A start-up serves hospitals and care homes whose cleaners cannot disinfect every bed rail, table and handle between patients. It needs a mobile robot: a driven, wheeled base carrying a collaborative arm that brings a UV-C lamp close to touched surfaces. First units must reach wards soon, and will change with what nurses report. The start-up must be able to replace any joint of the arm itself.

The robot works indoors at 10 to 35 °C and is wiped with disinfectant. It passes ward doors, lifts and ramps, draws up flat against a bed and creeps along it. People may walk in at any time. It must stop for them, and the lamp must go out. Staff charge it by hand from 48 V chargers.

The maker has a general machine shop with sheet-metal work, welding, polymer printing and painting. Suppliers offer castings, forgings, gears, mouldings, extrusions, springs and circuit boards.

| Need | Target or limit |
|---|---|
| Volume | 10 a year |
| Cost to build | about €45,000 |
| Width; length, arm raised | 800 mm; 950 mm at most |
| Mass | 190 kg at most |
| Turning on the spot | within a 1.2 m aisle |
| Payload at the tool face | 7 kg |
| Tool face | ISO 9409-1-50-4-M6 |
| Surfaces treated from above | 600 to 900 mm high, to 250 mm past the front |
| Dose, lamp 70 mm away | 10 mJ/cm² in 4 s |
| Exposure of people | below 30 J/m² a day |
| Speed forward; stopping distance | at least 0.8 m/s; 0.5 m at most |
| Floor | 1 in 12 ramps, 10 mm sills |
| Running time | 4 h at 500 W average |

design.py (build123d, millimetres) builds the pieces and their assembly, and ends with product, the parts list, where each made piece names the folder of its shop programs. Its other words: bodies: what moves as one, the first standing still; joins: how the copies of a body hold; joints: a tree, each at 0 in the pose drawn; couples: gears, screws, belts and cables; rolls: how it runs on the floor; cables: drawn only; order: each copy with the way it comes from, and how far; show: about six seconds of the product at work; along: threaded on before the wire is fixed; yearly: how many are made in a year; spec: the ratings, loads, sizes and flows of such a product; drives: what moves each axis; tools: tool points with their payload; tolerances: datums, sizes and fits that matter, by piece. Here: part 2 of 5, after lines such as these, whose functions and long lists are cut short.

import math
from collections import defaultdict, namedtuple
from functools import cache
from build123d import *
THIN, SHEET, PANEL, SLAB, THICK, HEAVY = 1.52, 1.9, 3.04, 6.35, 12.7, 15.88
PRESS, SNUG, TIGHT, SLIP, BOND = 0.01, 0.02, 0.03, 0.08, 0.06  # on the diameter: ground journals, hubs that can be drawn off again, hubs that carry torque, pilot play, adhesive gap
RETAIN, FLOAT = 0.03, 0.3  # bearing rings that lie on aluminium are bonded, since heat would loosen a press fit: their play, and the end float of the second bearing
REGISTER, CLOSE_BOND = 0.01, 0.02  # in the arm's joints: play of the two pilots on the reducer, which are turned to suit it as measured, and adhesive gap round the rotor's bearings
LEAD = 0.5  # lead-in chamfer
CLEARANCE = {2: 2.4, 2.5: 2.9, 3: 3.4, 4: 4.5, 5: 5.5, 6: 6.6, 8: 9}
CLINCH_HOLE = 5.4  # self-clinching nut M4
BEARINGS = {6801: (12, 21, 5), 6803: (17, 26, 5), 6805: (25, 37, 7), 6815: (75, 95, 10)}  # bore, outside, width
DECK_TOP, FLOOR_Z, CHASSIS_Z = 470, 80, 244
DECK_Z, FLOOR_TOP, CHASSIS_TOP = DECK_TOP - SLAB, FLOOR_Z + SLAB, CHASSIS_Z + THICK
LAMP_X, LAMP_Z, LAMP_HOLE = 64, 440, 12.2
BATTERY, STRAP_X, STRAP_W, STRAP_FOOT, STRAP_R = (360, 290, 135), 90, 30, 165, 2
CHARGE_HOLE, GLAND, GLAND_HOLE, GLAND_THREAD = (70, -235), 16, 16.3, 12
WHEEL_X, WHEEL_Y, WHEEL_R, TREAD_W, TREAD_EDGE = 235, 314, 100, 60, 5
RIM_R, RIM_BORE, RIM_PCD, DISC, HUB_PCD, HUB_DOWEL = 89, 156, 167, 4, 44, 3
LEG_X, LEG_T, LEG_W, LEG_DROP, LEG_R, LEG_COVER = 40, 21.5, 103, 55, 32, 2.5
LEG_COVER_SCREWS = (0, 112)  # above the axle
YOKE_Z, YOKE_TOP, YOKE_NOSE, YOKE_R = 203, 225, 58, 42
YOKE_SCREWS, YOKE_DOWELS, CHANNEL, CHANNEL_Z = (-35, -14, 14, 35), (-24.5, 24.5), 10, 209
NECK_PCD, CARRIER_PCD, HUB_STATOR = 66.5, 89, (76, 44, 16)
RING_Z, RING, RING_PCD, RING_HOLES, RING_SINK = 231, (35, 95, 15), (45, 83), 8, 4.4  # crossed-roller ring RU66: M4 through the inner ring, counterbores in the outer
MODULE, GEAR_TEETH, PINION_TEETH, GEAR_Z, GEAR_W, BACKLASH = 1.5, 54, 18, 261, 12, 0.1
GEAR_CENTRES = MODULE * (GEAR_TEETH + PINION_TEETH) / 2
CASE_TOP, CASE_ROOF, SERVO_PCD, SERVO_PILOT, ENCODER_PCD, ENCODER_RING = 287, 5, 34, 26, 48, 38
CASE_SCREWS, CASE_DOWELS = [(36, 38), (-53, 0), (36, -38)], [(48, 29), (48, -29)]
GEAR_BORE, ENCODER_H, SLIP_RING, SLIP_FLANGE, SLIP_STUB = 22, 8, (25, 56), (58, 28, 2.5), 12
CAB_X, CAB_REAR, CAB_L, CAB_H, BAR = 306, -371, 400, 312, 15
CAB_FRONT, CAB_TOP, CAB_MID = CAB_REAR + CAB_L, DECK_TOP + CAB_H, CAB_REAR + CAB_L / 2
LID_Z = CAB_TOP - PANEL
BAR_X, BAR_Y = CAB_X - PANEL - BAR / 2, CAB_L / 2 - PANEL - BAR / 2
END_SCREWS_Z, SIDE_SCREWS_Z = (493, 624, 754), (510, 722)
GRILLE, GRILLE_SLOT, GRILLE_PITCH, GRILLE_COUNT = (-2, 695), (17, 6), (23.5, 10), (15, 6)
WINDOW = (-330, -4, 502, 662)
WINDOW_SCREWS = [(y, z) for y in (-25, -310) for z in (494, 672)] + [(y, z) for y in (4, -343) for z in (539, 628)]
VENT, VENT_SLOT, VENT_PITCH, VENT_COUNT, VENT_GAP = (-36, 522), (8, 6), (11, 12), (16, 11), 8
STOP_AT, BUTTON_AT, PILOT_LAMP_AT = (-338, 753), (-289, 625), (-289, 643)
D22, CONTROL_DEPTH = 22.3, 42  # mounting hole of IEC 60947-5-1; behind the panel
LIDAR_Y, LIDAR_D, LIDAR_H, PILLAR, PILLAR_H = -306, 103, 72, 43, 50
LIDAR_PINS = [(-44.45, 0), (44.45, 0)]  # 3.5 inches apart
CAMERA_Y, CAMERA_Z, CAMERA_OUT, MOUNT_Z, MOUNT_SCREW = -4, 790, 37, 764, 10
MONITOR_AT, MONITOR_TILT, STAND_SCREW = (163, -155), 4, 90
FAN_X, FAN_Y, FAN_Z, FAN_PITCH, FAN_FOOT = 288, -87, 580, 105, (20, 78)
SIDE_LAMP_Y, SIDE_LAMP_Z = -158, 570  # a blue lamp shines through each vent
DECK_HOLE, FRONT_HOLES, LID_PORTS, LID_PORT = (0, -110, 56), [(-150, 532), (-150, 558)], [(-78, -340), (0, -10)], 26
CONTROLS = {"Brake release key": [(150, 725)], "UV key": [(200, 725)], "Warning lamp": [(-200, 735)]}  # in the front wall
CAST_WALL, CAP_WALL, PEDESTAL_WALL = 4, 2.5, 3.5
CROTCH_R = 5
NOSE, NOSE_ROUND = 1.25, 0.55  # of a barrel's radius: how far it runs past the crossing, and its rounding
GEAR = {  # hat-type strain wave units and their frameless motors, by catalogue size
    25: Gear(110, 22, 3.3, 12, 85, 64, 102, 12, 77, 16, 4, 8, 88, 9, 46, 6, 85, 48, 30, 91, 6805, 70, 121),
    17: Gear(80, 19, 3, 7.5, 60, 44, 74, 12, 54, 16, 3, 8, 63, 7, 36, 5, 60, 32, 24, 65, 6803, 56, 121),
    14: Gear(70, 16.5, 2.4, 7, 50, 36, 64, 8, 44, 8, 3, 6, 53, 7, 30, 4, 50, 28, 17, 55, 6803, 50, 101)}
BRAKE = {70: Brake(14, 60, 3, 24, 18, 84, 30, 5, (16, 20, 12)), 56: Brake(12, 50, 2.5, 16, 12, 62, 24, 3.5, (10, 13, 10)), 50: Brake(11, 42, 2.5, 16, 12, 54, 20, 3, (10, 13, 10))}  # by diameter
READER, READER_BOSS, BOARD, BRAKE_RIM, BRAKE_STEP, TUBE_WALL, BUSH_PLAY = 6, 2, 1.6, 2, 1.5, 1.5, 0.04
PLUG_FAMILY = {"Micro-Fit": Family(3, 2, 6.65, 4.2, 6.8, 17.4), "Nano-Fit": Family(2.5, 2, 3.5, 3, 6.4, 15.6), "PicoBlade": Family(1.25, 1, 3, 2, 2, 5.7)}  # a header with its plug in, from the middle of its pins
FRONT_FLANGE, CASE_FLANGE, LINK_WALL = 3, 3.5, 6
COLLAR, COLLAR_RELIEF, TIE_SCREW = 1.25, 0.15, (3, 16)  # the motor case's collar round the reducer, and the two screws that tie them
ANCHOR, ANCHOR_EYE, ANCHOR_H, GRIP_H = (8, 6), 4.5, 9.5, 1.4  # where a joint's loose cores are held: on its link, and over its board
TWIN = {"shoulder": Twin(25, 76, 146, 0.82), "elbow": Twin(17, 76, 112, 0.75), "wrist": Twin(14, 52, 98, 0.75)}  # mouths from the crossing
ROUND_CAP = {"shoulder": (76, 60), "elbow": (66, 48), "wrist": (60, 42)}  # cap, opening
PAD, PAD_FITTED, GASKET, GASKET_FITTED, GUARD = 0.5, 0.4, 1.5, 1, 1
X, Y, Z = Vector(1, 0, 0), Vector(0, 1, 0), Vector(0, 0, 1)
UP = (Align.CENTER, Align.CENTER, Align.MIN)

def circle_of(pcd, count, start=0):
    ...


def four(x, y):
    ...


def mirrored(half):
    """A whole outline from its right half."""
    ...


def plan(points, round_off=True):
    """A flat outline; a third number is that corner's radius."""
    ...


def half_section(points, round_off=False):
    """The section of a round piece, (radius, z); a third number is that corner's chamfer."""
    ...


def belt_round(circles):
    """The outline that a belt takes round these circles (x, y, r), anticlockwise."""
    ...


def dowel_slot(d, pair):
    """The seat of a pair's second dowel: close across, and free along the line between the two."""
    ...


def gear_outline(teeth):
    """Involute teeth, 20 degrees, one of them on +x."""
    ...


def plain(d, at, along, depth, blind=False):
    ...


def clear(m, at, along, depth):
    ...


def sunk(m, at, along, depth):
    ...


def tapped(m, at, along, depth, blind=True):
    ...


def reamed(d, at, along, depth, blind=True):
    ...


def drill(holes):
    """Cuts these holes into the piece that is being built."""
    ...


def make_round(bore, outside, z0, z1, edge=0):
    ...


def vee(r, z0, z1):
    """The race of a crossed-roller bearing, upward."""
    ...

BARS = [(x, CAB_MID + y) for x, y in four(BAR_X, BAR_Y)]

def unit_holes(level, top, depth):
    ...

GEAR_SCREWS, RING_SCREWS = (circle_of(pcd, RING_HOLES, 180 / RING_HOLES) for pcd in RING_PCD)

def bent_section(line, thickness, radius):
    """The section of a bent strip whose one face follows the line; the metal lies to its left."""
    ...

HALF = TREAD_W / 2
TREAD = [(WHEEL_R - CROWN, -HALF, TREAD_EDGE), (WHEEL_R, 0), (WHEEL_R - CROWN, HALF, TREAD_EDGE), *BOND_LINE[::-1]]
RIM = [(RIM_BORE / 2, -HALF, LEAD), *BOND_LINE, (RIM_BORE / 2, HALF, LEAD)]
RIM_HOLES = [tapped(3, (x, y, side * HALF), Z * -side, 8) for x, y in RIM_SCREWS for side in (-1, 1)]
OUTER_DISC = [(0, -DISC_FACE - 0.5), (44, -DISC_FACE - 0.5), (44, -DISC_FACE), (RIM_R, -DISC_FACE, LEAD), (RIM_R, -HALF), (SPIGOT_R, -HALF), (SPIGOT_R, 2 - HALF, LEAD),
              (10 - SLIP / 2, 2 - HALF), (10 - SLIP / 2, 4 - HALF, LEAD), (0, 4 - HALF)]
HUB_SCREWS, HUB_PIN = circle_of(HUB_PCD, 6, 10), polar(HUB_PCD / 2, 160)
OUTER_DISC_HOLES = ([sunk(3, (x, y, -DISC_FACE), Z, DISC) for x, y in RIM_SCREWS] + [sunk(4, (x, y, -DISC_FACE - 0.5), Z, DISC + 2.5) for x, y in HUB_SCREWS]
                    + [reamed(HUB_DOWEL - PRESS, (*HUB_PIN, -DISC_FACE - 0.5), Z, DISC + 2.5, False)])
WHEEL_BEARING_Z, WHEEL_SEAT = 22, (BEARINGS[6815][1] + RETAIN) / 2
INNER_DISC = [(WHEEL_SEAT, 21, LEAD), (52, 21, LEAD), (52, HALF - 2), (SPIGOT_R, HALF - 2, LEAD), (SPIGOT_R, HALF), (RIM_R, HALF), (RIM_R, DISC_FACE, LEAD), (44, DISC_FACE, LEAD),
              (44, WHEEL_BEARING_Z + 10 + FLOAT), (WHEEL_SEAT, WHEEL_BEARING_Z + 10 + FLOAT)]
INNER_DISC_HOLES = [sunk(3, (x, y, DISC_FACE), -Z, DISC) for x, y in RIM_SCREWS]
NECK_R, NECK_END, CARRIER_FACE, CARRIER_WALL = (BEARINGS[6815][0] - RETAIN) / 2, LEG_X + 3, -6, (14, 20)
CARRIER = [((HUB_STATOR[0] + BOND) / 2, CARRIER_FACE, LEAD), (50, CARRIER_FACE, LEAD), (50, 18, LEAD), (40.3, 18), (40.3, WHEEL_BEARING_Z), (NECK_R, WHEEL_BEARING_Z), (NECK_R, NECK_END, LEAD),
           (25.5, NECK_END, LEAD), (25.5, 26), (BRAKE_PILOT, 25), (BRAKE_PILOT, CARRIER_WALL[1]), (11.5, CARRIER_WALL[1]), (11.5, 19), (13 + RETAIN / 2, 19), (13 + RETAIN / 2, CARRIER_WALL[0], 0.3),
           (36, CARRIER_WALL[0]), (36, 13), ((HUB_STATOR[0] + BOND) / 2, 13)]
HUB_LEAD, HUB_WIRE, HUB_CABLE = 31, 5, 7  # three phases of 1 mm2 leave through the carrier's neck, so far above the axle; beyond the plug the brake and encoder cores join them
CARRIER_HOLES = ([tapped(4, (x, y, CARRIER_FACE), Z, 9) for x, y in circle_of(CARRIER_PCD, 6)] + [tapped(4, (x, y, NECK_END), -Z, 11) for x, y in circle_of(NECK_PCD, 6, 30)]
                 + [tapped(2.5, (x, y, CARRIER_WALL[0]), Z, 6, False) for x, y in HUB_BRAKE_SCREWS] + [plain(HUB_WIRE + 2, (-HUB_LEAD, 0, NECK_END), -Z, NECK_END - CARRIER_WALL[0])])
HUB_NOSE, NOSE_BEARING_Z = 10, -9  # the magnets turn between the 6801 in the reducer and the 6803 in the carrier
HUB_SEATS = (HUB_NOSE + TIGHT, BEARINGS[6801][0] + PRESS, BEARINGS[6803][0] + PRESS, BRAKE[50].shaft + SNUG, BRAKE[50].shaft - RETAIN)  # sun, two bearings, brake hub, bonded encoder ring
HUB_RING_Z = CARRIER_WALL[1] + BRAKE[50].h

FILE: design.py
HUB_SHAFT = [(0, -15), (HUB_SEATS[0] / 2, -15, LEAD), (HUB_SEATS[0] / 2, NOSE_BEARING_Z + 0.2), (HUB_SEATS[1] / 2, NOSE_BEARING_Z + 0.2, 0.3), (HUB_SEATS[1] / 2, -4), (7.2, -4), (7.2, -3),
             (15 - BOND / 2, -3, 0.3), (15 - BOND / 2, 11), (17, 11), (17, 13), (9.8, 13), (9.8, 14), (HUB_SEATS[2] / 2, 14), (HUB_SEATS[2] / 2, 18.8, 0.25), (HUB_SEATS[3] / 2, 18.8),
             (HUB_SEATS[3] / 2, HUB_RING_Z), (HUB_SEATS[4] / 2, HUB_RING_Z), (HUB_SEATS[4] / 2, HUB_RING_Z + 2.8, 0.3), (0, HUB_RING_Z + 2.8)]
HUB_SPACER = [(37.6, WHEEL_BEARING_Z + 10, 0.3), (40.3, WHEEL_BEARING_Z + 10, 0.3), (40.3, LEG_X, 0.3), (37.6, LEG_X, 0.3)]


def make_turned(profile, holes=(), round_off=False):
    with BuildPart() as piece:
        revolve(half_section(profile, round_off), Axis.Z)
        drill(holes)
    return piece.part


@cache
def make_tread():
    return make_turned(TREAD, round_off=True)


@cache
def make_rim():
    return make_turned(RIM, RIM_HOLES)


@cache
def make_outer_disc():
    return make_turned(OUTER_DISC, OUTER_DISC_HOLES)


@cache
def make_inner_disc():
    return make_turned(INNER_DISC, INNER_DISC_HOLES)


@cache
def make_hub_carrier():
    return make_turned(CARRIER, CARRIER_HOLES)


@cache
def make_hub_shaft():
    return make_turned(HUB_SHAFT)


@cache
def make_hub_spacer():
    return make_turned(HUB_SPACER)


@cache
def make_hub_stator():
    return make_wound_stator(*HUB_STATOR)


@cache
def make_hub_rotor():
    return make_round(30, HUB_STATOR[1] - 1, -3, 11, 0.3)


def make_wound_stator(outside, bore, length):
    """A frameless stator: the lamination stack, with a potted end winding in front."""
    return make_turned([(bore / 2 + 1, 0, 1), (outside / 2 - 1.5, 0, 1), (outside / 2 - 1.5, 3), (outside / 2, 3, 0.3), (outside / 2, length, 0.3), (bore / 2, length), (bore / 2, 3), (bore / 2 + 1, 3)])


HUB_OUTPUT_HOLES = [tapped(4, (x, y, 2 - HALF), Z, 7) for x, y in HUB_SCREWS] + [reamed(HUB_DOWEL, (*HUB_PIN, 2 - HALF), Z, 5)]


@cache
def make_hub_reducer_case():
    seat = (BEARINGS[6801][1] + RETAIN) / 2
    return make_turned([*vee(28.05, -27, -16), (28.05, -15.8), (9.5, -15.8), (9.5, NOSE_BEARING_Z - FLOAT), (seat, NOSE_BEARING_Z - FLOAT), (seat, -4, 0.3), (38, -4, LEAD), (38, CARRIER_FACE),
                        (50, CARRIER_FACE), (50, -11, LEAD), (40, -11), (40, -27, 1)],
                       [clear(4, (x, y, -11), Z, 5) for x, y in circle_of(CARRIER_PCD, 6)])


@cache
def make_hub_reducer_output():
    return make_turned([(0, 4.5 - HALF), (10, 4.5 - HALF), (10, 2 - HALF, LEAD), (28, 2 - HALF), *vee(28, -27, -16)[1:], (0, -16)], HUB_OUTPUT_HOLES)


@cache
def make_hub_reducer_input():
    return make_turned([(HUB_NOSE / 2, -15.6), (9, -15.6, 0.3), (9, NOSE_BEARING_Z - 0.6, 0.3), (7.2, NOSE_BEARING_Z - 0.6), (7.2, NOSE_BEARING_Z), (HUB_NOSE / 2, NOSE_BEARING_Z, 0.3)])


# ================================================================ leg and steering
LEG_TOP, YOKE_MID = YOKE_TOP - WHEEL_R, (YOKE_Z + YOKE_TOP) / 2
LEG_OUTLINE = mirrored([(LEG_W / 2, -LEG_DROP, LEG_R), (LEG_W / 2, LEG_TOP, 1)])
LEG_BORE, LEG_PILOT, LEG_CHANNEL, LEG_NOTCH, LEG_SINK = 30, NECK_END - LEG_X, 14, CHANNEL_Z - 4 - WHEEL_R, 8
NECK_SCREWS, LEG_CABLE = circle_of(NECK_PCD, 6), LEG_X + LEG_T - 6.2
LEG_DOWEL_HOLES = [reamed(5 + SNUG, (x, YOKE_MID - WHEEL_R, LEG_T), -Z, LEG_T, False) for x in YOKE_DOWELS]  # a slip fit on the yoke's dowels
LEG_HOLES = [clear(4, (x, y, LEG_T), -Z, LEG_T) for x, y in NECK_SCREWS] + [clear(6, (x, YOKE_MID - WHEEL_R, LEG_T), -Z, LEG_T) for x in YOKE_SCREWS] + LEG_DOWEL_HOLES
LEG_COUNTERBORES = [(x, y, 8) for x, y in NECK_SCREWS] + [(x, YOKE_MID - WHEEL_R, 11) for x in YOKE_SCREWS]
LEG_EDGE_HOLES = [tapped(3, (side * LEG_W / 2, y, LEG_T / 2), X * -side, 7) for side in (-1, 1) for y in LEG_COVER_SCREWS]
LEG_POCKETS = [[(side * 17, 46, 7), (side * 44, 46, 7), (side * 44, 98, 7), (side * 17, 98, 7)] for side in (-1, 1)]
HUB_PLUG, HUB_PLUG_FROM, LEG_WAY = (20, 30, 12), 50, 6
LEG_CHANNEL_PLAN = mirrored([(HUB_PLUG[0] / 2 + 1, 0), (HUB_PLUG[0] / 2 + 1, HUB_PLUG_FROM + HUB_PLUG[1] + 4, 6), (LEG_WAY, HUB_PLUG_FROM + HUB_PLUG[1] + 14), (LEG_WAY, LEG_TOP + 10)])
LEG_NOTCH_PLAN = mirrored([(LEG_WAY, LEG_NOTCH, 5), (LEG_WAY, LEG_TOP + 10)])
LEG_SLOT_PLAN = mirrored([(LEG_WAY, 0), (LEG_WAY, HUB_LEAD + 6, 5)])


@cache
def make_wheel_leg():
    with BuildPart() as leg:
        extrude(plan(LEG_OUTLINE), LEG_T)
        Cylinder(NECK_R + SLIP / 2, LEG_PILOT, align=UP, mode=Mode.SUBTRACT)
        Cylinder(LEG_BORE / 2, LEG_T, align=UP, mode=Mode.SUBTRACT)
        extrude([Plane.XY.offset(LEG_T) * plan(p) for p in (LEG_CHANNEL_PLAN, *LEG_POCKETS)], -LEG_CHANNEL, mode=Mode.SUBTRACT)  # cable way and pockets
        extrude([plan(LEG_NOTCH_PLAN), plan(LEG_SLOT_PLAN)], LEG_T, mode=Mode.SUBTRACT)
        for x, y, d in LEG_COUNTERBORES:
            with Locations((x, y, LEG_T - LEG_SINK)):
                Cylinder(d / 2, LEG_SINK, align=UP, mode=Mode.SUBTRACT)
        drill(LEG_HOLES + LEG_EDGE_HOLES)
    return leg.part


@cache
def make_hub_plug():
    """Lies in the leg's cable way, so that the wheel comes off without its cable."""
    with BuildPart() as plug:
        Box(*HUB_PLUG, align=(Align.CENTER, Align.MIN, Align.MIN))
        fillet(plug.edges().filter_by(Axis.Y).group_by(Axis.Z)[-1], 2)
    return plug.part


@cache
def make_leg_cover():
    w, haunch = LEG_W / 2 + 0.2, 11
    with BuildPart() as cover:
        extrude(Plane.XY.offset(-haunch) * plan(mirrored([(w + LEG_COVER, -LEG_DROP - 0.2 - LEG_COVER, LEG_R + LEG_COVER), (w + LEG_COVER, LEG_TOP)])), haunch + LEG_T + LEG_COVER)
        fillet([e for e in cover.edges().group_by(Axis.Z)[-1] if e.center().Y < LEG_TOP - 1], 3)
        extrude(Plane.XY.offset(-haunch) * plan(mirrored([(w, -LEG_DROP - 0.2, LEG_R), (w, LEG_TOP)])), haunch + LEG_T, mode=Mode.SUBTRACT)
        knee = YOKE_Z - WHEEL_R
        extrude(Plane.YZ * plan([(-WHEEL_R, 0), (knee - haunch, 0), (knee, -haunch), (-WHEEL_R, -haunch)]), LEG_W, both=True, mode=Mode.SUBTRACT)
        drill([clear(3, h.at - h.along * 0.2, -h.along, LEG_COVER) for h in LEG_EDGE_HOLES])
    return cover.part


YOKE_OUTLINE = [(-YOKE_NOSE, -LEG_W / 2, YOKE_R), (LEG_X, -LEG_W / 2, 1), (LEG_X, LEG_W / 2, 1), (-YOKE_NOSE, LEG_W / 2, YOKE_R)]
YOKE_BOSS, YOKE_BORE, YOKE_PILOT = 56, 26, RING_Z + 2
YOKE_HOLES, YOKE_SINK = [clear(4, (x, y, RING_Z), -Z, RING_Z - YOKE_Z) for x, y in GEAR_SCREWS], 4.5
YOKE_DOWEL_HOLES = [reamed(5, (LEG_X, y, YOKE_MID), -X, 9) for y in YOKE_DOWELS]
YOKE_EDGE_HOLES = [tapped(6, (LEG_X, y, YOKE_MID), -X, 14) for y in YOKE_SCREWS] + YOKE_DOWEL_HOLES
YOKE_CHANNEL = [(0, -CHANNEL / 2), (LEG_X + 10, -CHANNEL / 2), (LEG_X + 10, CHANNEL / 2), (0, CHANNEL / 2)]


@cache
def make_yoke():
    with BuildPart() as yoke:
        extrude(Plane.XY.offset(YOKE_Z) * plan(YOKE_OUTLINE), YOKE_TOP - YOKE_Z)
        revolve(half_section([(0, YOKE_TOP), (YOKE_BOSS / 2, YOKE_TOP), (YOKE_BOSS / 2, RING_Z), ((RING[0] - SLIP) / 2, RING_Z), ((RING[0] - SLIP) / 2, YOKE_PILOT), (0, YOKE_PILOT)]), Axis.Z)
        with Locations((0, 0, CHANNEL_Z)):
            Cylinder(YOKE_BORE / 2, 30, align=UP, mode=Mode.SUBTRACT)
        extrude(Plane.XY.offset(CHANNEL_Z) * plan(YOKE_CHANNEL), 30, mode=Mode.SUBTRACT)
        with Locations([(x, y, YOKE_Z) for x, y in GEAR_SCREWS]):
            Cylinder(4, YOKE_SINK, align=UP, mode=Mode.SUBTRACT)
        drill(YOKE_HOLES + YOKE_EDGE_HOLES)
    return yoke.part


INNER_RING_HOLES = [tapped(4, (x, y, 0), Z, RING[2], False) for x, y in GEAR_SCREWS]  # the yoke's screws enter from below, the gear's from above


@cache
def make_slewing_inner_ring():
    return make_turned([(RING[0] / 2, RING[2], LEAD), (RING[0] / 2, 0, LEAD), *vee(32, 0, RING[2])], INNER_RING_HOLES)


@cache
def make_slewing_outer_ring():
    return make_turned([(RING[1] / 2, RING[2], LEAD), (RING[1] / 2, 0, LEAD), *vee(32.05, 0, RING[2])],
                       [clear(4, (x, y, 0), Z, RING[2]) for x, y in RING_SCREWS] + [plain(8, (x, y, 0), Z, RING_SINK - 0.2) for x, y in RING_SCREWS])


# Over the slewing ring: gear pair, servo, case and encoder
GEAR_TIP, PINION_TIP, GEAR_TOP = MODULE * (GEAR_TEETH + 2) / 2, MODULE * (PINION_TEETH + 2) / 2, GEAR_Z + GEAR_W
RING_TOP, GEAR_NECK, GEAR_HUB, PINION_TOP = RING_Z + RING[2], 30, GEAR_TOP + 2, CASE_TOP - 4
STEERING_GEAR = [(GEAR_BORE / 2, RING_TOP - 2, 1), ((RING[0] - SLIP) / 2, RING_TOP - 2, LEAD), ((RING[0] - SLIP) / 2, RING_TOP), (YOKE_BOSS / 2, RING_TOP, LEAD), (YOKE_BOSS / 2, GEAR_Z), (GEAR_TIP, GEAR_Z),
                 (GEAR_TIP, GEAR_TOP), (YOKE_BOSS / 2, GEAR_TOP), (YOKE_BOSS / 2, GEAR_HUB, LEAD), (GEAR_NECK / 2 + 2, GEAR_HUB), (GEAR_NECK / 2 + 2, CASE_TOP + 1),
                 ((GEAR_NECK - BOND) / 2, CASE_TOP + 1), ((GEAR_NECK - BOND) / 2, CASE_TOP + 7, LEAD), (GEAR_BORE / 2, CASE_TOP + 7, 1)]
STEERING_GEAR_HOLES = [clear(4, (x, y, GEAR_HUB), -Z, GEAR_HUB - RING_TOP) for x, y in GEAR_SCREWS]
PINION_BORE = 10.02
PINION = [(PINION_BORE / 2, GEAR_Z, 0.3), (PINION_TIP, GEAR_Z), (PINION_TIP, GEAR_TOP + 1), (10, GEAR_TOP + 1), (10, PINION_TOP, LEAD), (PINION_BORE / 2, PINION_TOP, 0.3)]
KEY, KEY_Z, KEY_L, KEYWAY_TO = 3, GEAR_Z + 3, 14, 6.4  # DIN 6885 on a 10 mm shaft


@cache
def make_steering_gear():
    with BuildPart() as gear:
        revolve(half_section(STEERING_GEAR), Axis.Z)
        extrude(Plane.XY.offset(RING_Z) * gear_outline(GEAR_TEETH), 80, mode=Mode.INTERSECT)
        drill(STEERING_GEAR_HOLES)
    return gear.part


@cache
def make_steering_pinion():
    with BuildPart() as pinion:
        revolve(half_section(PINION), Axis.Z)
        extrude(Plane.XY.offset(RING_Z) * gear_outline(PINION_TEETH), 80, mode=Mode.INTERSECT)
        with Locations((0, 0, GEAR_Z)):
            Box(KEYWAY_TO, KEY, 30, align=(Align.MIN, Align.CENTER, Align.MIN), mode=Mode.SUBTRACT)
    return pinion.part


@cache
def make_key():
    with BuildPart() as key:
        with Locations((3.2, 0, KEY_Z)):
            Box(KEY, KEY, KEY_L, align=(Align.MIN, Align.CENTER, Align.MIN))
    return key.part


@cache
def make_end_washer():
    return make_round(4.3, 12, 0, 1)


SERVO_HOLES = [tapped(4, (x, y, CASE_TOP), Z, 7) for x, y in circle_of(SERVO_PCD, 4, 45)]
SERVO_SHAFT_HOLES = [tapped(4, (0, 0, GEAR_Z + 0.5), Z, 10)]
SERVO_GEARBOX, SERVO_L = 52, 134  # with its case it lifts 38 off the gear, and has 42 under the deck


@cache
def make_steering_servo():
    with BuildPart() as servo:
        revolve(half_section([(6.05, CASE_TOP - 2), (SERVO_PILOT / 2 - 0.01, CASE_TOP - 2, 0.3), (SERVO_PILOT / 2 - 0.01, CASE_TOP), (21, CASE_TOP, LEAD), (21, CASE_TOP + SERVO_GEARBOX),
                              (0, CASE_TOP + SERVO_GEARBOX), (0, CASE_TOP + 16.1), *vee(6.05, CASE_TOP, CASE_TOP + 16.1)[::-1][:-1]]), Axis.Z)
        with BuildSketch(Plane.XY.offset(CASE_TOP + SERVO_GEARBOX)):
            RectangleRounded(42, 42, 5)
        extrude(amount=SERVO_L - SERVO_GEARBOX)
        with Locations((24, 0, CASE_TOP + SERVO_L - 25)):
            Box(8, 16, 20)  # socket
        drill(SERVO_HOLES)
    return servo.part


@cache
def make_steering_servo_shaft():
    with BuildPart() as shaft:
        revolve(half_section([(0, GEAR_Z + 0.5), (5, GEAR_Z + 0.5, LEAD), (5, PINION_TOP), (6, PINION_TOP), *vee(6, CASE_TOP, CASE_TOP + 16.1)[1:-1], (6, CASE_TOP + 16), (0, CASE_TOP + 16)]), Axis.Z)
        add(make_key(), mode=Mode.SUBTRACT)
        drill(SERVO_SHAFT_HOLES)
    return shaft.part


CASE_H = CASE_TOP - CHASSIS_TOP
CASE_OUTLINE = [(GEAR_CENTRES, 0, 26), (*CASE_SCREWS[0], 7), (0, 0, 48), (*CASE_SCREWS[1], 7), (0, 0, 48), (*CASE_SCREWS[2], 7)]
CASE_POCKETS = [(0, GEAR_TIP + 2), (GEAR_CENTRES, 22)]
CASE_BORES = [(0, ENCODER_RING + 2), (GEAR_CENTRES, SERVO_PILOT)]  # the roof passes over the encoder's ring
ENCODER_SCREWS = circle_of(ENCODER_PCD, 2, 90)
CASE_SLOT, CASE_DOWEL_DEPTH = dowel_slot(4, CASE_DOWELS), 7
CASE_HOLES = ([clear(4, (x, y, 0), Z, CASE_H) for x, y in CASE_SCREWS] + [reamed(4, (*CASE_DOWELS[0], 0), Z, CASE_DOWEL_DEPTH)]
              + [clear(4, (GEAR_CENTRES + x, y, CASE_H - CASE_ROOF), Z, CASE_ROOF) for x, y in circle_of(SERVO_PCD, 4, 45)])
CASE_TOP_HOLES = [tapped(3, (x, y, CASE_H), -Z, CASE_ROOF, False) for x, y in ENCODER_SCREWS]


@cache
def make_gear_case():
    with BuildPart() as case:
        extrude(belt_round(CASE_OUTLINE), CASE_H, dir=Z)
        for x, r in CASE_POCKETS:
            with Locations((x, 0)):
                Cylinder(r, CASE_H - CASE_ROOF, align=UP, mode=Mode.SUBTRACT)
        for x, d in CASE_BORES:
            with Locations((x, 0)):
                Cylinder(d / 2, CASE_H, align=UP, mode=Mode.SUBTRACT)
        extrude(CASE_SLOT, CASE_DOWEL_DEPTH, dir=Z, mode=Mode.SUBTRACT)
        drill(CASE_HOLES + CASE_TOP_HOLES)
    return case.part


@cache
def make_steering_encoder():
    return make_turned([(ENCODER_RING / 2 + 0.3, 0), (28, 0), (28, ENCODER_H, LEAD), (ENCODER_RING / 2 + 0.3, ENCODER_H)], [clear(3, (x, y, 0), Z, ENCODER_H) for x, y in ENCODER_SCREWS])


@cache
def make_steering_encoder_ring():
    return make_round(GEAR_NECK, ENCODER_RING, 1, 6, 0.3)


SLIP_Z = CASE_TOP + ENCODER_H


@cache
def make_slip_ring():
    """A capsule whose flange lies on the encoder, under the same two screws."""
    (d, length), r = SLIP_RING, SLIP_STUB / 2 + 0.05
    with BuildPart() as capsule:
        with BuildSketch():
            SlotOverall(*SLIP_FLANGE[:2], rotation=90)
            Circle(r, mode=Mode.SUBTRACT)
        extrude(amount=SLIP_FLANGE[2])
        revolve(half_section([(d / 2, 0), (d / 2, length, 1), (0, length), (0, 16.1), *vee(r, 0, 16.1)[::-1]]), Axis.Z)
        drill([clear(3, (x, y, 0), Z, SLIP_FLANGE[2]) for x, y in ENCODER_SCREWS])
    return capsule.part


@cache
def make_slip_ring_rotor():
    r = SLIP_STUB / 2
    return make_turned([(0, -SLIP_STUB), (r, -SLIP_STUB, 1), *vee(r, 0, 16.1)[1:-1], (r, 16), (0, 16)])


@cache
def make_rotor_bush():
    """Bonded into the steering gear, it grips the slip ring's rotor and turns it, so that the leads carry no torque."""
    return make_round(SLIP_STUB - 0.2, GEAR_BORE - BOND, 1 - SLIP_STUB, -2, LEAD)


# ================================================================ cabinet: side pieces are drawn in (y, z)
WALL_Z = (DECK_TOP + 0.3, LID_Z - 0.3)
BAR_L = LID_Z - DECK_TOP
BAR_HOLES = ([tapped(5, (0, 0, 0), Z, 12), tapped(5, (0, 0, BAR_L), -Z, 12)] + [tapped(4, (0, -BAR / 2, z - DECK_TOP), Y, BAR, False) for z in END_SCREWS_Z]
             + [tapped(4, (-BAR / 2, 0, z - DECK_TOP), X, BAR, False) for z in SIDE_SCREWS_Z])
SIDE_SCREWS = [(CAB_MID + y, z) for y in (-BAR_Y, BAR_Y) for z in SIDE_SCREWS_Z]
END_SCREWS = [(x, z) for x in (-BAR_X, BAR_X) for z in END_SCREWS_Z]


def box_plan(x0, x1, y0, y1, r=1):
    return plan([(x0, y0, r), (x1, y0, r), (x1, y1, r), (x0, y1, r)])


def grid(first, pitch, count):
    return [(first[0] - pitch[0] * i, first[1] + pitch[1] * k) for i in range(count[0]) for k in range(count[1])]


def mount_holes(x):
    return [tapped(3, (x + side * MOUNT_SCREW, MOUNT_Z, PANEL), -Z, PANEL, False) for side in (-1, 1)]


@cache
def make_cabinet_bar():
    with BuildPart() as bar:
        Box(BAR, BAR, BAR_L, align=UP)
        drill(BAR_HOLES)
    return bar.part


@cache
def make_side_wall():
    with BuildPart() as wall:
        with BuildSketch():
            add(box_plan(CAB_REAR + PANEL, CAB_FRONT - PANEL, *WALL_Z))
            add(box_plan(*WINDOW, 8), mode=Mode.SUBTRACT)
            with Locations([p for p in grid(GRILLE, GRILLE_PITCH, GRILLE_COUNT) if math.dist(p, STOP_AT) > 25]):
                RectangleRounded(*GRILLE_SLOT, 1.5, mode=Mode.SUBTRACT)
            for places, d in ((SIDE_SCREWS, CLEARANCE[4]), (WINDOW_SCREWS, CLEARANCE[3]), ([STOP_AT], D22)):
                with Locations(places):
                    Circle(d / 2, mode=Mode.SUBTRACT)
        extrude(amount=PANEL)
        drill(mount_holes(CAMERA_Y))
    return wall.part


@cache
def make_end_wall(which):
    with BuildPart() as wall:
        with BuildSketch():
            add(box_plan(-CAB_X, CAB_X, *WALL_Z))
            with Locations(END_SCREWS):
                Circle(CLEARANCE[4] / 2, mode=Mode.SUBTRACT)
            if which == "front":
                with Locations(FRONT_HOLES):
                    Circle(GLAND_HOLE / 2, mode=Mode.SUBTRACT)
                with Locations([at for places in CONTROLS.values() for at in places]):
                    Circle(D22 / 2, mode=Mode.SUBTRACT)
        extrude(amount=PANEL)
        drill(mount_holes(0) if which == "rear" else [])
    return wall.part


PILLARS = [(x, LIDAR_Y + y) for x, y in four(PILLAR, PILLAR)]
STAND_SCREWS = [(MONITOR_AT[0], MONITOR_AT[1] + y) for y in (-STAND_SCREW, STAND_SCREW)]
LID_HOLES = unit_holes(CAB_TOP, PANEL, PANEL)


@cache
def make_lid():
    with BuildPart() as lid:
        with BuildSketch():
            add(box_plan(-CAB_X, CAB_X, CAB_REAR, CAB_FRONT))
            for places, d in ((BARS, CLEARANCE[5]), (PILLARS + STAND_SCREWS, CLEARANCE[4]), (LID_PORTS, LID_PORT)):
                with Locations(places):
                    Circle(d / 2, mode=Mode.SUBTRACT)
        extrude(amount=PANEL)
        drill(LID_HOLES)
    return lid.part


STANDOFF_D = 4.2
VENT_HOLES = [plain(STANDOFF_D, (y, z, THIN), -Z, THIN) for y, z in WINDOW_SCREWS] + [plain(5, (*PILOT_LAMP_AT, THIN), -Z, THIN)]


@cache
def make_vent_panel():
    with BuildPart() as panel:
        with BuildSketch():
            add(box_plan(-351, 10, 486, 680, 3))
            with Locations(grid(VENT, VENT_PITCH, VENT_COUNT)):
                Rectangle(*VENT_SLOT, mode=Mode.SUBTRACT)
            with Locations(BUTTON_AT):
                Circle(LAMP_HOLE / 2, mode=Mode.SUBTRACT)
        extrude(amount=THIN)
        drill(VENT_HOLES)
    return panel.part


@cache
def make_standoff():
    return make_round(3, STANDOFF_D, 0, VENT_GAP)


@cache
def make_pilot_lamp():
    return make_turned([(0, -12), (2.5 - BOND / 2, -12, LEAD), (2.5 - BOND / 2, 0), (3.8, 0), (3.8, 1), (2, 2.5), (0, 3)])


CONTROL_BODY = [(0, -CONTROL_DEPTH), (9, -CONTROL_DEPTH, 1), (9, -16), (11, -16, LEAD), (11, 0), (15, 0)]


@cache
def make_stop_switch():
    return make_turned([*CONTROL_BODY, (15, 14, 1), (0, 14)])


@cache
def make_key_switch():
    with BuildPart() as switch:
        revolve(half_section([*CONTROL_BODY, (15, 10, 1.5), (0, 10)]), Axis.Z)
        with Locations((0, 0, 4)):
            Box(2, 9, 6, align=UP, mode=Mode.SUBTRACT)
    return switch.part


@cache
def make_dome():
    """A lamp's lens."""
    with BuildPart() as dome:
        revolve(half_section([*CONTROL_BODY, (15, 15), (0, 15)]), Axis.Z)
        fillet(dome.edges().group_by(Axis.Z)[-1], 10)
    return dome.part


@cache
def make_stop_mushroom():
    return make_turned([(0, 14), (20.5, 14, 1.5), (20.5, 27, 6), (0, 30)], round_off=True)


FAN_LINE = [(-FAN_FOOT[0] - 10, 0), (0, 0), (0, FAN_Z - DECK_TOP + 65)]
FAN_SCREWS = [(y, FAN_Z - DECK_TOP + z) for y, z in four(FAN_PITCH / 2, FAN_PITCH / 2)]
FAN_BRACKET_W, FAN_BORE, SIDE_LAMP_OFF = 2 * FAN_FOOT[1] + 20, 114, SIDE_LAMP_Y - FAN_Y
FAN_CLEAR = ([clear(4, (-FAN_FOOT[0], y, 0), Z, SHEET) for y in (-FAN_FOOT[1], FAN_FOOT[1])] + [plain(FAN_BORE, (0, 0, FAN_Z - DECK_TOP), -X, SHEET)]
             + [plain(LAMP_HOLE, (0, side * SIDE_LAMP_OFF, SIDE_LAMP_Z - DECK_TOP), -X, SHEET) for side in (-1, 1)])  # the bracket serves on either side
FAN_DRILLED = [plain(CLINCH_HOLE, (0, y, z), -X, SHEET) for y, z in FAN_SCREWS]
FANS = {120: (25, FAN_PITCH, 4), 30: (10, 24, 3)}  # depth, pitch and size of the screws


@cache
def make_fan_bracket():
    with BuildPart() as bracket:
        extrude(Plane.XZ * bent_section(FAN_LINE, SHEET, STRAP_R), FAN_BRACKET_W / 2, both=True)
        drill(FAN_CLEAR + FAN_DRILLED)
    return bracket.part


@cache
def make_fan(size):
    depth, pitch, m = FANS[size]
    with BuildPart() as fan:
        with BuildSketch():
            RectangleRounded(size, size, 0.06 * size)
            Circle(0.47 * size - 0.6, mode=Mode.SUBTRACT)
            Circle(0.18 * size)
            with PolarLocations(0.32 * size, 7):
                Rectangle(0.34 * size, 0.05 * size, rotation=18)
        extrude(amount=depth)
        drill([clear(m, (x, y, 0), Z, depth) for x, y in four(pitch / 2, pitch / 2)])
    return fan.part


@cache
def make_fan_guard(size):
    _, pitch, m = FANS[size]
    step = 0.47 * size / round(0.47 * size / 6.5)
    with BuildPart() as guard:
        with BuildSketch():
            RectangleRounded(size, size, 0.06 * size)
            for k in range(round(0.47 * size / step), 0, -1):
                Circle(k * step - 0.6, mode=Mode.SUBTRACT)
                if k > 1:
                    Circle((k - 1) * step + 0.6)
            with PolarLocations(0, 2, angular_range=180):
                Rectangle(size, 1.5)
        extrude(amount=GUARD)
        drill([clear(m, (x, y, 0), Z, GUARD) for x, y in four(pitch / 2, pitch / 2)])
    return guard.part


LIDAR_PLATE_HOLES = [reamed(4, (x, y, PANEL), -Z, PANEL, False) for x, y in LIDAR_PINS]


@cache
def make_lidar_plate():
    with BuildPart() as plate:
        with BuildSketch():
            RectangleRounded(2 * PILLAR + 14, 2 * PILLAR + 14, 6)
            Circle(3.4, mode=Mode.SUBTRACT)  # 1/4-20
            with Locations(*four(PILLAR, PILLAR)):
                Circle(CLEARANCE[4] / 2, mode=Mode.SUBTRACT)
        extrude(amount=PANEL)
        drill(LIDAR_PLATE_HOLES)
    return plate.part


PILLAR_HOLES = [tapped(4, (0, 0, 0), Z, 9), tapped(4, (0, 0, PILLAR_H), -Z, 9)]


@cache
def make_lidar_pillar():
    with BuildPart() as pillar:
        with BuildSketch():
            RegularPolygon(3.5, 6, major_radius=False)
        extrude(amount=PILLAR_H)
        drill(PILLAR_HOLES)
    return pillar.part


LIDAR_WINDOW = (20, 58)


@cache
def make_lidar():
    r, (low, high) = LIDAR_D / 2, LIDAR_WINDOW
    return make_turned([(0, 8), (3.175, 8), (3.175, 0), (r, 0, 1), (r, low), (r - 4, low), (r - 4, high), (r, high), (r, LIDAR_H, 1.5), (0, LIDAR_H)],
                       [plain(4.1, (x, y, 0), Z, 5.5, True) for x, y in LIDAR_PINS])

@cache
def make_lidar_window():
    return make_round(LIDAR_D - 8, LIDAR_D - 1, *LIDAR_WINDOW)


@cache
def make_depth_camera():
    """It looks along +z; its tripod thread is underneath."""
    with BuildPart() as camera:
        with BuildSketch(Plane.XY.offset(-12.5)):
            SlotOverall(90, 25)
        extrude(amount=25)
        fillet(camera.edges().group_by(Axis.Z)[0], 3)
        with BuildSketch(Plane.XY.offset(10.5)):
            SlotOverall(85, 20)
        extrude(amount=2, mode=Mode.SUBTRACT)
        drill([plain(6.35, (0, -12.5, 0), Y, 7)])
    return camera.part


@cache
def make_camera_glass():
    with BuildPart() as glass:
        with BuildSketch(Plane.XY.offset(10.5)):
            SlotOverall(85, 20)
        extrude(amount=2)
        with Locations([(x, 0, 12) for x in (-32, -18, 4, 32)]):
            Cylinder(4, 0.5, align=UP, mode=Mode.SUBTRACT)
    return glass.part


MOUNT_SEAT, MOUNT_SHELF, MOUNT_T = CAMERA_Z - 12.5 - MOUNT_Z, 7, 5


@cache
def make_camera_mount():
    """The wall is z = 0, +y is up."""
    with BuildPart() as mount:
        with BuildSketch():
            RectangleRounded(2 * MOUNT_SCREW + 14, 2 * MOUNT_SEAT, 4)
        extrude(amount=MOUNT_T)
        extrude(Plane.YZ * plan([(-11, 2), (MOUNT_SEAT, 2), (MOUNT_SEAT, CAMERA_OUT), (-2, CAMERA_OUT), (-11, 20, 8)]), 5, both=True)
        with Locations(Plane((0, MOUNT_SEAT, CAMERA_OUT), z_dir=-Y)):
            Cylinder(11, 20, align=UP)
        with Locations((0, MOUNT_SEAT + 1, CAMERA_OUT - 12.5 - 3.3)):
            Box(24, 12, 3, align=UP)  # fence that keeps the camera from turning
        drill([plain(6.8, (0, MOUNT_SEAT, CAMERA_OUT), -Y, MOUNT_SHELF), plain(13, (0, MOUNT_SEAT - MOUNT_SHELF - 0.2, CAMERA_OUT), -Y, 25)])
        drill([clear(3, (x, 0, 0), Z, MOUNT_T) for x in (-MOUNT_SCREW, MOUNT_SCREW)])
    return mount.part


STAND_HOLES = [tapped(4, (0, y, 0), Z, 7) for y in (-STAND_SCREW, STAND_SCREW)]
MONITOR_PLANE = Plane((0, 0, 12), z_dir=(-math.sin(math.radians(MONITOR_TILT)), 0, math.cos(math.radians(MONITOR_TILT))), x_dir=(1, 0, math.tan(math.radians(MONITOR_TILT))))


@cache
def make_monitor_stand():
    with BuildPart() as stand:
        with BuildSketch():
            RectangleRounded(64, 256, 8)
        extrude(amount=20)
        split(bisect_by=MONITOR_PLANE, keep=Keep.BOTTOM)
        drill(STAND_HOLES)
    return stand.part


@cache
def make_monitor():
    with BuildPart() as monitor:
        with BuildSketch(MONITOR_PLANE):
            with Locations((14, 4)):
                RectangleRounded(215, 330, 6)
        extrude(amount=8)
        with BuildSketch(MONITOR_PLANE.offset(7.5)):
            with Locations((14, 4)):
                Rectangle(190, 310)
        extrude(amount=1, mode=Mode.SUBTRACT)
    return monitor.part


# ================================================================ joint cartridge: z = 0 is the back of the flexspline's brim, +z toward the board
class Stack:
    """Where the parts of one joint size lie along its axis."""

    def __init__(self, size):
        g = self.gear = GEAR[size]
        b = self.brake = BRAKE[g.brake]
        self.shaft, self.seat, self.width = BEARINGS[g.bearing]
        self.radius = g.d / 2 + 3.5  # of the barrel round it
        self.ring_front = -g.ring_w
        self.link_face = self.ring_front + 1
        self.mouth = self.link_face + g.band
        self.spline_front = self.ring_front - g.nose
        self.flange_front = self.spline_front - g.flange_t
        self.recess = self.link_face - self.flange_front  # its depth in the next link
        self.skirt = g.m + 2.5  # room there for the screw heads
        self.wave = (self.spline_front + 4, self.spline_front + 12)
        self.ledge = FRONT_FLANGE + CASE_FLANGE
        self.stator = (6, 6 + g.stator_l)
        self.wall = (self.stator[1] + 1.5, self.stator[1] + 2.5 + self.width)
        self.reader = self.wall[1] + b.h
        self.board = self.reader + READER + READER_BOSS
        self.rotor_seat, self.shaft_end = self.shaft + 3, self.reader + 2.8
        self.bush = self.shaft_end - b.bush[2]
        self.ring_screws, self.flange_screws, self.link_screws = circle_of(g.pcd, g.ring_n, 180 / g.ring_n), circle_of(g.out_pcd, g.out_n, 180 / g.out_n), circle_of(g.link_pcd, 6, 30)
        self.brake_screws, self.dowel, self.lead = circle_of(b.pcd, 3, 60), (g.link_pcd / 2, 0), (b.lead, 0)
        self.dowel_d, self.ties = g.link_m - 1, circle_of(g.pcd, 2)


STACK = {size: Stack(size) for size in GEAR}


def tie_holes(size):
    return [tapped(TIE_SCREW[0], (x, y, -GEAR[size].brim), -Z, 8.5) for x, y in STACK[size].ties]


@cache
def make_bearing_ring(size):
    s, g = STACK[size], GEAR[size]
    return make_turned([*vee(g.spline / 2 + 0.05, s.ring_front, -g.brim), (g.d / 2, -g.brim), (g.d / 2, s.ring_front, 0.3)],
                       [clear(g.m, (x, y, s.ring_front), Z, g.ring_w) for x, y in s.ring_screws] + tie_holes(size))


@cache
def make_flexspline(size):
    s, g = STACK[size], GEAR[size]
    r = g.cup / 2
    return make_turned([(r, 0, 0.3), (r, s.wave[0]), (r + 0.5, s.wave[0]), (r + 0.5, -1), (g.spline / 2 + 1, -1), (g.spline / 2 + 1, -g.brim), (g.d / 2, -g.brim), (g.d / 2, 0, 0.3)],
                       [clear(g.m, (x, y, 0), -Z, g.brim) for x, y in s.ring_screws] + [clear(TIE_SCREW[0], (x, y, 0), -Z, g.brim) for x, y in s.ties])


def spline_holes(size):
    s, g = STACK[size], GEAR[size]
    return [tapped(g.m, (x, y, s.spline_front), Z, 2.5 * g.m) for x, y in s.flange_screws]


@cache
def make_circular_spline(size):
    s, g = STACK[size], GEAR[size]
    return make_turned([(g.cup / 2 + 0.6, -g.brim), (g.cup / 2 + 0.6, s.spline_front, 0.3), (g.spline / 2, s.spline_front, 0.3), *vee(g.spline / 2, s.ring_front, -g.brim)[1:]], spline_holes(size))


@cache
def make_wave_generator(size):
    s = STACK[size]
    return make_round(s.brake.shaft, s.gear.cup - 0.1, *s.wave, 0.3)


def output_flange_profile(size):
    s, g = STACK[size], GEAR[size]
    bore, pilot = s.brake.bush[0] / 2, g.cup / 2 + 0.6 - REGISTER / 2
    return [(bore, s.flange_front, LEAD), ((g.flange - SLIP) / 2, s.flange_front, LEAD), ((g.flange - SLIP) / 2, s.spline_front), (pilot, s.spline_front), (pilot, s.spline_front + 2, LEAD), (bore, s.spline_front + 2, 0.2)]


def output_flange_holes(size):
    s, g = STACK[size], GEAR[size]
    return ([sunk(g.m, (x, y, s.flange_front), Z, g.flange_t) for x, y in s.flange_screws] + [tapped(g.link_m, (x, y, s.flange_front), Z, g.flange_t + 2, False) for x, y in s.link_screws]
            + [reamed(s.dowel_d, (*s.dowel, s.flange_front), Z, 5)])


@cache
def make_output_flange(size):
    return make_turned(output_flange_profile(size), output_flange_holes(size))


def cable_tube_profile(size):
    """Pressed into the output flange up to its shoulder; its other end carries the output encoder ring, and runs in the rotor shaft's bush with 0.07 of play, of which the fits of bush and brake hub take 0.03 at most."""
    s = STACK[size]
    outside, end = (s.brake.tube - 1) / 2, s.reader + READER
    bore, seat, journal = outside - TUBE_WALL, (s.brake.bush[0] + TIGHT) / 2, (s.brake.bush[0] - RETAIN) / 2
    return [(bore, s.flange_front), (seat, s.flange_front), (seat, s.spline_front + 2), (outside, s.spline_front + 2), (outside, s.bush - 1), (journal, s.bush - 1), (journal, end), (bore, end)]


@cache
def make_cable_tube(size):
    return make_turned(cable_tube_profile(size))


@cache
def make_tube_bush(bore, outside, length):
    return make_round(bore + BUSH_PLAY, outside, 0, length, 0.3)


@cache
def make_felt_ring(tube):
    """Keeps the grease out of the hollow shaft; 2.6 thick in a gap of 2."""
    return make_round(tube - 1.5, tube + 6, 0, 2.6)


SEAL_CORD, RELIEF, FRONT_HUB = 1.5, 1.15, 6.5


def relief_of(size):
    """The front flange stands clear of the flexspline's tube and diaphragm between these radii; the O-ring lies against the outer one."""
    return GEAR[size].cup / 2 - 1.5, GEAR[size].spline / 2 + 4


def front_flange_profile(size, relieved=True):
    """Its spigot is turned in one chucking with the bearing's seat, to a light press fit in the stator's bore of its own case; its edge stands clear of the collar."""
    s, g = STACK[size], GEAR[size]
    (hub, land), pilot, seat, floor = relief_of(size), (g.stator + BOND + SNUG) / 2, (s.seat + CLOSE_BOND) / 2, 5 - s.width - FLOAT
    face = [(hub, RELIEF), (land, RELIEF), (land, 0)] if relieved else [(hub, 0)]
    return [(seat - 1.5, -FRONT_HUB), (hub, -FRONT_HUB, LEAD), *face, (g.d / 2 - 0.1, 0, 0.3), (g.d / 2 - 0.1, FRONT_FLANGE, 0.3),
            (pilot, FRONT_FLANGE), (pilot, 5, 0.3), (seat, 5, 0.3), (seat, floor), (seat - 1.5, floor)]


def front_flange_holes(size):
    s = STACK[size]
    return [clear(s.gear.m, (x, y, 0), Z, FRONT_FLANGE) for x, y in s.ring_screws] + [clear(TIE_SCREW[0], (x, y, 0), Z, FRONT_FLANGE) for x, y in s.ties]


@cache
def make_front_flange(size):
    return make_turned(front_flange_profile(size), front_flange_holes(size))


def seal_bore(size):
    return round(2 * (relief_of(size)[1] - SEAL_CORD))


@cache
def make_o_ring(size):
    with BuildPart() as seal:
        Torus((seal_bore(size) + SEAL_CORD) / 2, SEAL_CORD / 2)
    return seal.part


def motor_case_profile(size):
    """The collar takes the reducer by its ground outside. It is bored in one chucking with the stator's bore and the rear bearing's seat, so the plays leave the shaft 0.015 off the reducer's axis at most, of the 0.02 allowed."""
    s, g = STACK[size], GEAR[size]
    bore, seat, pilot, rim = (g.stator + BOND) / 2, (s.seat + CLOSE_BOND) / 2, (g.brake + SLIP) / 2, s.wall[1] + BRAKE_RIM
    register, outside, land = (g.d + REGISTER) / 2, g.d / 2 + COLLAR, -g.brim - 2
    return [(bore, FRONT_FLANGE, 0.3), (register, FRONT_FLANGE), (register, land), (register + COLLAR_RELIEF, land - LEAD), (register + COLLAR_RELIEF, s.mouth, 0.3), (outside, s.mouth, 0.2),
            (outside, s.ledge, LEAD), (g.case / 2, s.ledge), (g.case / 2, rim, 1), (pilot, rim, LEAD), (pilot, s.wall[1]),
            (seat - 1.5, s.wall[1]), (seat - 1.5, s.wall[1] - 1), (seat, s.wall[1] - 1), (seat, s.wall[0], 0.3), (bore - 1.5, s.wall[0]), (bore - 1.5, s.stator[1]), (bore, s.stator[1])]


def motor_case_holes(size):
    s, thick = STACK[size], STACK[size].width + 1
    return ([clear(s.gear.m, (x, y, FRONT_FLANGE), Z, CASE_FLANGE) for x, y in s.ring_screws] + [tapped(s.brake.m, (x, y, s.wall[1]), -Z, thick, False) for x, y in s.brake_screws]
            + [plain(s.brake.wire + 1, (*s.lead, s.wall[1]), -Z, thick)] + [sunk(TIE_SCREW[0], (x, y, s.ledge), -Z, CASE_FLANGE) for x, y in s.ties])


@cache
def make_motor_case(size):
    return make_turned(motor_case_profile(size), motor_case_holes(size))


def rotor_seats(size):
    """The ground diameters: for the wave generator, the bearings, the brake's hub, and the bonded encoder ring."""
    s = STACK[size]
    return s.brake.shaft + TIGHT, s.shaft + PRESS, s.brake.shaft + SNUG, s.brake.shaft - RETAIN


def rotor_shaft_profile(size):
    s = STACK[size]
    (nose, journal, hub, end), bore, seat, socket_r, step = (d / 2 for d in rotor_seats(size)), s.brake.tube / 2, (s.rotor_seat - BOND) / 2, (s.brake.bush[1] - SNUG) / 2, s.wall[1] - 1.2
    return [(bore, s.wave[0]), (nose, s.wave[0], 0.3), (nose, s.wave[1]), (journal, s.wave[1], 0.25), (journal, 5), (seat, 5, 0.3), (seat, s.stator[1] - 1), (seat + 1.5, s.stator[1] - 1), (seat + 1.5, s.wall[0] - 0.5),
            (seat, s.wall[0] - 0.5), (seat, s.wall[0]), (journal, s.wall[0]), (journal, step, 0.25), (hub, step), (hub, s.reader), (end, s.reader), (end, s.shaft_end, 0.3),
            (socket_r, s.shaft_end, 0.3), (socket_r, s.bush), (bore, s.bush)]


@cache
def make_rotor_shaft(size):
    return make_turned(rotor_shaft_profile(size))


@cache
def make_stator(size):
    return make_wound_stator(GEAR[size].stator, GEAR[size].stator_bore, GEAR[size].stator_l)


@cache
def make_rotor(size):
    s = STACK[size]
    return make_round(s.rotor_seat, s.gear.stator_bore - 1, s.stator[0] + 3, s.stator[1] - 1, 0.3)


def through_brake(d, depth):
    b = BRAKE[d]
    return [clear(b.m, (x, y, 0), Z, depth) for x, y in circle_of(b.pcd, 3, 60)] + [plain(b.wire + 1, (b.lead, 0, 0), Z, depth)]


@cache
def make_brake(d):
    """Centred by the rim of its case; its step centres the encoder reader."""
    b = BRAKE[d]
    hub, disc, step = b.shaft / 2 + 3.5, b.pcd / 2 - 3.5, b.h - BRAKE_STEP
    return make_turned([(hub, 0), (d / 2, 0, LEAD), (d / 2, step), (d / 2 - 1, step), (d / 2 - 1, b.h, 0.2), (hub, b.h), (hub, 4.6), (disc, 4.6), (disc, 2.4), (hub, 2.4)], through_brake(d, b.h))


@cache
def make_brake_disc(d):
    """Its splined hub is pressed on until it meets the bearing's inner ring."""
    b = BRAKE[d]
    bore, nose, hub, disc = b.shaft / 2, b.shaft / 2 + 1.8, b.shaft / 2 + 3, b.pcd / 2 - 4
    return make_turned([(bore, -1, 0.3), (nose, -1), (nose, 0.5), (hub, 0.5), (hub, 2.5), (disc, 2.5), (disc, 4.5), (hub, 4.5), (hub, b.h + 0.5), (bore, b.h + 0.5)])


@cache
def make_encoder_reader(d):
    b = BRAKE[d]
    bore, skirt = b.pcd / 2 - 4.5, d / 2 - 1 + SLIP / 2
    with BuildPart() as reader:
        revolve(half_section([(bore, 0, 0.3), (skirt, 0), (skirt, 0.2 - BRAKE_STEP), (d / 2, 0.2 - BRAKE_STEP), (d / 2, READER, 0.3), (bore, READER, 0.3)]), Axis.Z)
        with Locations([(x, y, READER) for x, y in circle_of(b.pcd, 3, 60)]):
            Cylinder(b.m + 0.2, READER_BOSS, align=UP)
        drill(through_brake(d, READER + READER_BOSS))
    return reader.part


@cache
def make_motor_ring(d):
    return make_round(BRAKE[d].shaft, BRAKE[d].pcd - 10, 0.5, 2.5)


@cache
def make_output_ring(d):
    """Bonded onto the cable tube, with its lip on the tube's end."""
    b = BRAKE[d]
    bore, r = b.bush[0] / 2, b.pcd / 2 - 5
    return make_turned([(bore, 3.3, 0.3), (bore + 2, 3.3), (bore + 2, 3.5), (r, 3.5), (r, 5.5), (bore + 2, 5.5), (bore + 2, READER + 1), (bore - 0.8, READER + 1, LEAD), (bore - 0.8, READER), (bore, READER)])


@cache
def make_drive_board(d):
    b = BRAKE[d]
    with BuildPart() as board:
        with BuildSketch():
            Circle(b.board / 2)
            Circle(b.tube / 2 - 1, mode=Mode.SUBTRACT)
            with Locations(circle_of(b.pcd, 3, 60)):
                Circle(b.m / 2 + 0.1, mode=Mode.SUBTRACT)
            with Locations((b.board / 2, 0)):
                SlotCenterToCenter(b.board - 2 * b.lead, b.wire + 1, mode=Mode.SUBTRACT)  # the motor's lead is laid in from the side, with its plug on
        extrude(amount=BOARD)
    return board.part


@cache
def make_core_grip(hole):
    """Bonded into a drive board's middle, it squeezes the joint's cores, so that no twist reaches splices and plugs."""
    return make_turned([(hole / 4, 0, LEAD), ((hole - BOND) / 2, 0, 0.3), ((hole - BOND) / 2, BOARD), (hole / 2 + 0.6, BOARD), (hole / 2 + 0.6, BOARD + GRIP_H), (hole / 4, BOARD + GRIP_H, LEAD)])


def socket_name(s):
    return f"{s.family} socket {s.poles}"


@cache
def make_board_socket(family, poles):
    """A header with its plug in; the latch looks along +x."""
    f = PLUG_FAMILY[family]
    length = (poles // f.rows - 1) * f.pitch + f.end
    with BuildPart() as mated:
        Box(2 * f.behind, length, f.h, align=UP)
        if f.latch > f.behind:
            with Locations((0, 0, f.h / 3)):
                Box(f.latch, 4, 2 * f.h / 3, align=(Align.MIN, Align.CENTER, Align.MIN))
    return mated.part


# ================================================================ twin-joint housings: one joint along x with its mouth toward -x, the other along +y
def mouths(name):
    """For each joint: a plane in its mouth whose z points inward, and whose x points away from the other joint."""
    t = TWIN[name]
    return Plane((-t.across, 0, 0), x_dir=-Y, z_dir=X), Plane((0, t.along, 0), x_dir=X, z_dir=-Y)


def slant(name):
    """The face that the cap lies on; its z points outward."""
    return Plane((TWIN[name].slant * STACK[TWIN[name].size].radius, 0, 0), x_dir=(1, 1, 0), z_dir=(1, -1, 0))


def seat_depth(name):
    s = STACK[TWIN[name].size]
    return s.ledge - s.mouth


def cross_barrel(name, wall, start=0):
    """The barrel along x with its rounded nose, less wall all round."""
    t, r = TWIN[name], STACK[TWIN[name].size].radius
    end = t.across + NOSE * r - wall
    return mouths(name)[0] * Solid.revolve(half_section([(0, start), (r - wall, start), (r - wall, end, NOSE_ROUND * r - wall), (0, end)], True), 360, Axis.Z)


def twin_skin(name):
    t, r = TWIN[name], STACK[TWIN[name].size].radius
    with BuildPart() as skin:
        add(cross_barrel(name, 0))
        add(mouths(name)[1] * Solid.make_cylinder(r - 0.3, t.along))
        fillet(skin.edges().filter_by(GeomType.BSPLINE), CROTCH_R)
    return skin.part


def cap_screws(name):
    r = STACK[TWIN[name].size].radius
    return [slant(name).from_local_coords((-0.25 * r, side * (r - 8.5), 0)) for side in (-1, 1)]


def twin_room(name):
    """What the core leaves hollow behind the two ledges."""
    t, s = TWIN[name], STACK[TWIN[name].size]
    r, back, throat = s.radius - CAST_WALL, seat_depth(name) + 2.5 * s.gear.m + 3, s.gear.case / 2 + 1
    with BuildPart() as room:
        add(cross_barrel(name, CAST_WALL, back))
        add(mouths(name)[1] * Solid.make_cylinder(r - 0.5, t.along - back, Plane.XY.offset(back)))
        for mouth in mouths(name):  # ledges
            add(mouth * Solid.revolve(half_section([(throat, 1), (r + 2, 1), (r + 2, back + 1.2), (throat, back)]), 360, Axis.Z), mode=Mode.SUBTRACT)
        with BuildSketch(slant(name).offset(-11)):  # lugs for the cap
            with Locations([(-0.25 * s.radius, side * (s.radius - 2)) for side in (-1, 1)]):
                SlotOverall(22, 9, rotation=90)
        extrude(amount=11, mode=Mode.SUBTRACT)
        split(bisect_by=slant(name), keep=Keep.BOTTOM)
    return room.part


def twin_bore(name):
    """The machined seat and throat behind a mouth, (radius, depth)."""
    s, g = STACK[TWIN[name].size], GEAR[TWIN[name].size]
    return [((g.d + SLIP) / 2 + COLLAR, seat_depth(name)), (g.case / 2 + 1, seat_depth(name) + 2.5 * g.m + 3)]


def ledge_holes(name, mouth):
    s = STACK[TWIN[name].size]
    return [tapped(s.gear.m, mouth.from_local_coords((x, y, seat_depth(name))), mouth.z_dir, 2 * s.gear.m + 2) for x, y in s.ring_screws]


def lug_holes(name):
    return [tapped(3, at, -slant(name).z_dir, 6) for at in cap_screws(name)]


@cache
def make_housing(name):
    (seat, depth), (throat, through) = twin_bore(name)
    with BuildPart() as housing:
        add(twin_skin(name))
        split(bisect_by=slant(name), keep=Keep.BOTTOM)
        add(twin_room(name), mode=Mode.SUBTRACT)
        for mouth in mouths(name):
            add(mouth * Solid.revolve(half_section([(0, 0), (seat + LEAD, 0), (seat, LEAD), (seat, depth), (throat, depth), (throat, through), (0, through)]), 360, Axis.Z), mode=Mode.SUBTRACT)
            drill(ledge_holes(name, mouth))
        drill(lug_holes(name))
    return housing.part


CAP_SEAT, CAP_WELL, CAP_NOTCH = 5, 6.4, 11.5  # a screw's seat, its well, and the height from which the well is open to the side, where its wall would run out thin


@cache
def make_slant_cap(name):
    out = slant(name).z_dir
    with BuildPart() as cap:
        add(cross_barrel(name, 0))
        with BuildPart(mode=Mode.SUBTRACT):
            add(cross_barrel(name, CAP_WALL))
            with Locations([Plane(at - out, z_dir=out) for at in cap_screws(name)]):
                Cylinder(5.5, 60, align=UP, mode=Mode.SUBTRACT)
        split(bisect_by=slant(name), keep=Keep.TOP)
        drill([clear(3, at, out, CAP_SEAT) for at in cap_screws(name)] + [plain(CAP_WELL, at + out * (CAP_SEAT + 0.2), out, 60) for at in cap_screws(name)])
        with Locations([Plane(at + out * CAP_NOTCH, x_dir=Z * at.Z, z_dir=out) for at in cap_screws(name)]):
            Box(2 * CAP_WELL, CAP_WELL, 60, align=(Align.MIN, Align.CENTER, Align.MIN), mode=Mode.SUBTRACT)
    return cap.part


ROUND_SEAT = 2.5


def round_cap_screws(name):
    return circle_of(ROUND_CAP[name][1] + 7, 2)


def cap_holes(name, face, depth):
    """Tapped through the link's outer wall, which lies at this depth from its seam face."""
    return [tapped(3, face.from_local_coords((x, y, depth)), -face.z_dir, CAST_WALL, False) for x, y in round_cap_screws(name)]


@cache
def make_round_cap(name):
    """A low dome with a lip that enters the opening; the link's face is z = 0."""
    r, lip = ROUND_CAP[name][0] / 2, ROUND_CAP[name][1] / 2 - 0.4
    with BuildPart() as cap:
        revolve(half_section([(0, 1), (lip - 2, 1), (lip - 2, -2.5), (lip, -2.5, 0.8), (lip, 0), (r, 0), (r - 0.5, 3, 2), (r / 2, 3.8, 100), (0, 3.8)], True), Axis.Z)
        drill([sunk(3, (x, y, ROUND_SEAT), -Z, ROUND_SEAT) for x, y in round_cap_screws(name)])
    return cap.part


# ================================================================ links
def recess_profile(size):
    """What a link's seam face has taken out for the joint's output, (radius, depth)."""
    s, g = STACK[size], GEAR[size]
    return [(g.d / 2 + 0.5, s.skirt), (g.flange / 2, s.recess), (s.brake.tube / 2 + 3, s.recess + LINK_WALL)]


def recess_steps(size):
    (skirt, shallow), (pilot, deep), (hole, through) = recess_profile(size)
    return [(skirt, 0), (skirt, shallow), (pilot + LEAD, shallow), (pilot, shallow + LEAD), (pilot, deep), (hole, deep), (hole, through)]


def recess_cutter(size):
    steps = recess_steps(size)
    return Solid.revolve(half_section([(0, 0), *steps, (0, steps[-1][1])]), 360, Axis.Z)
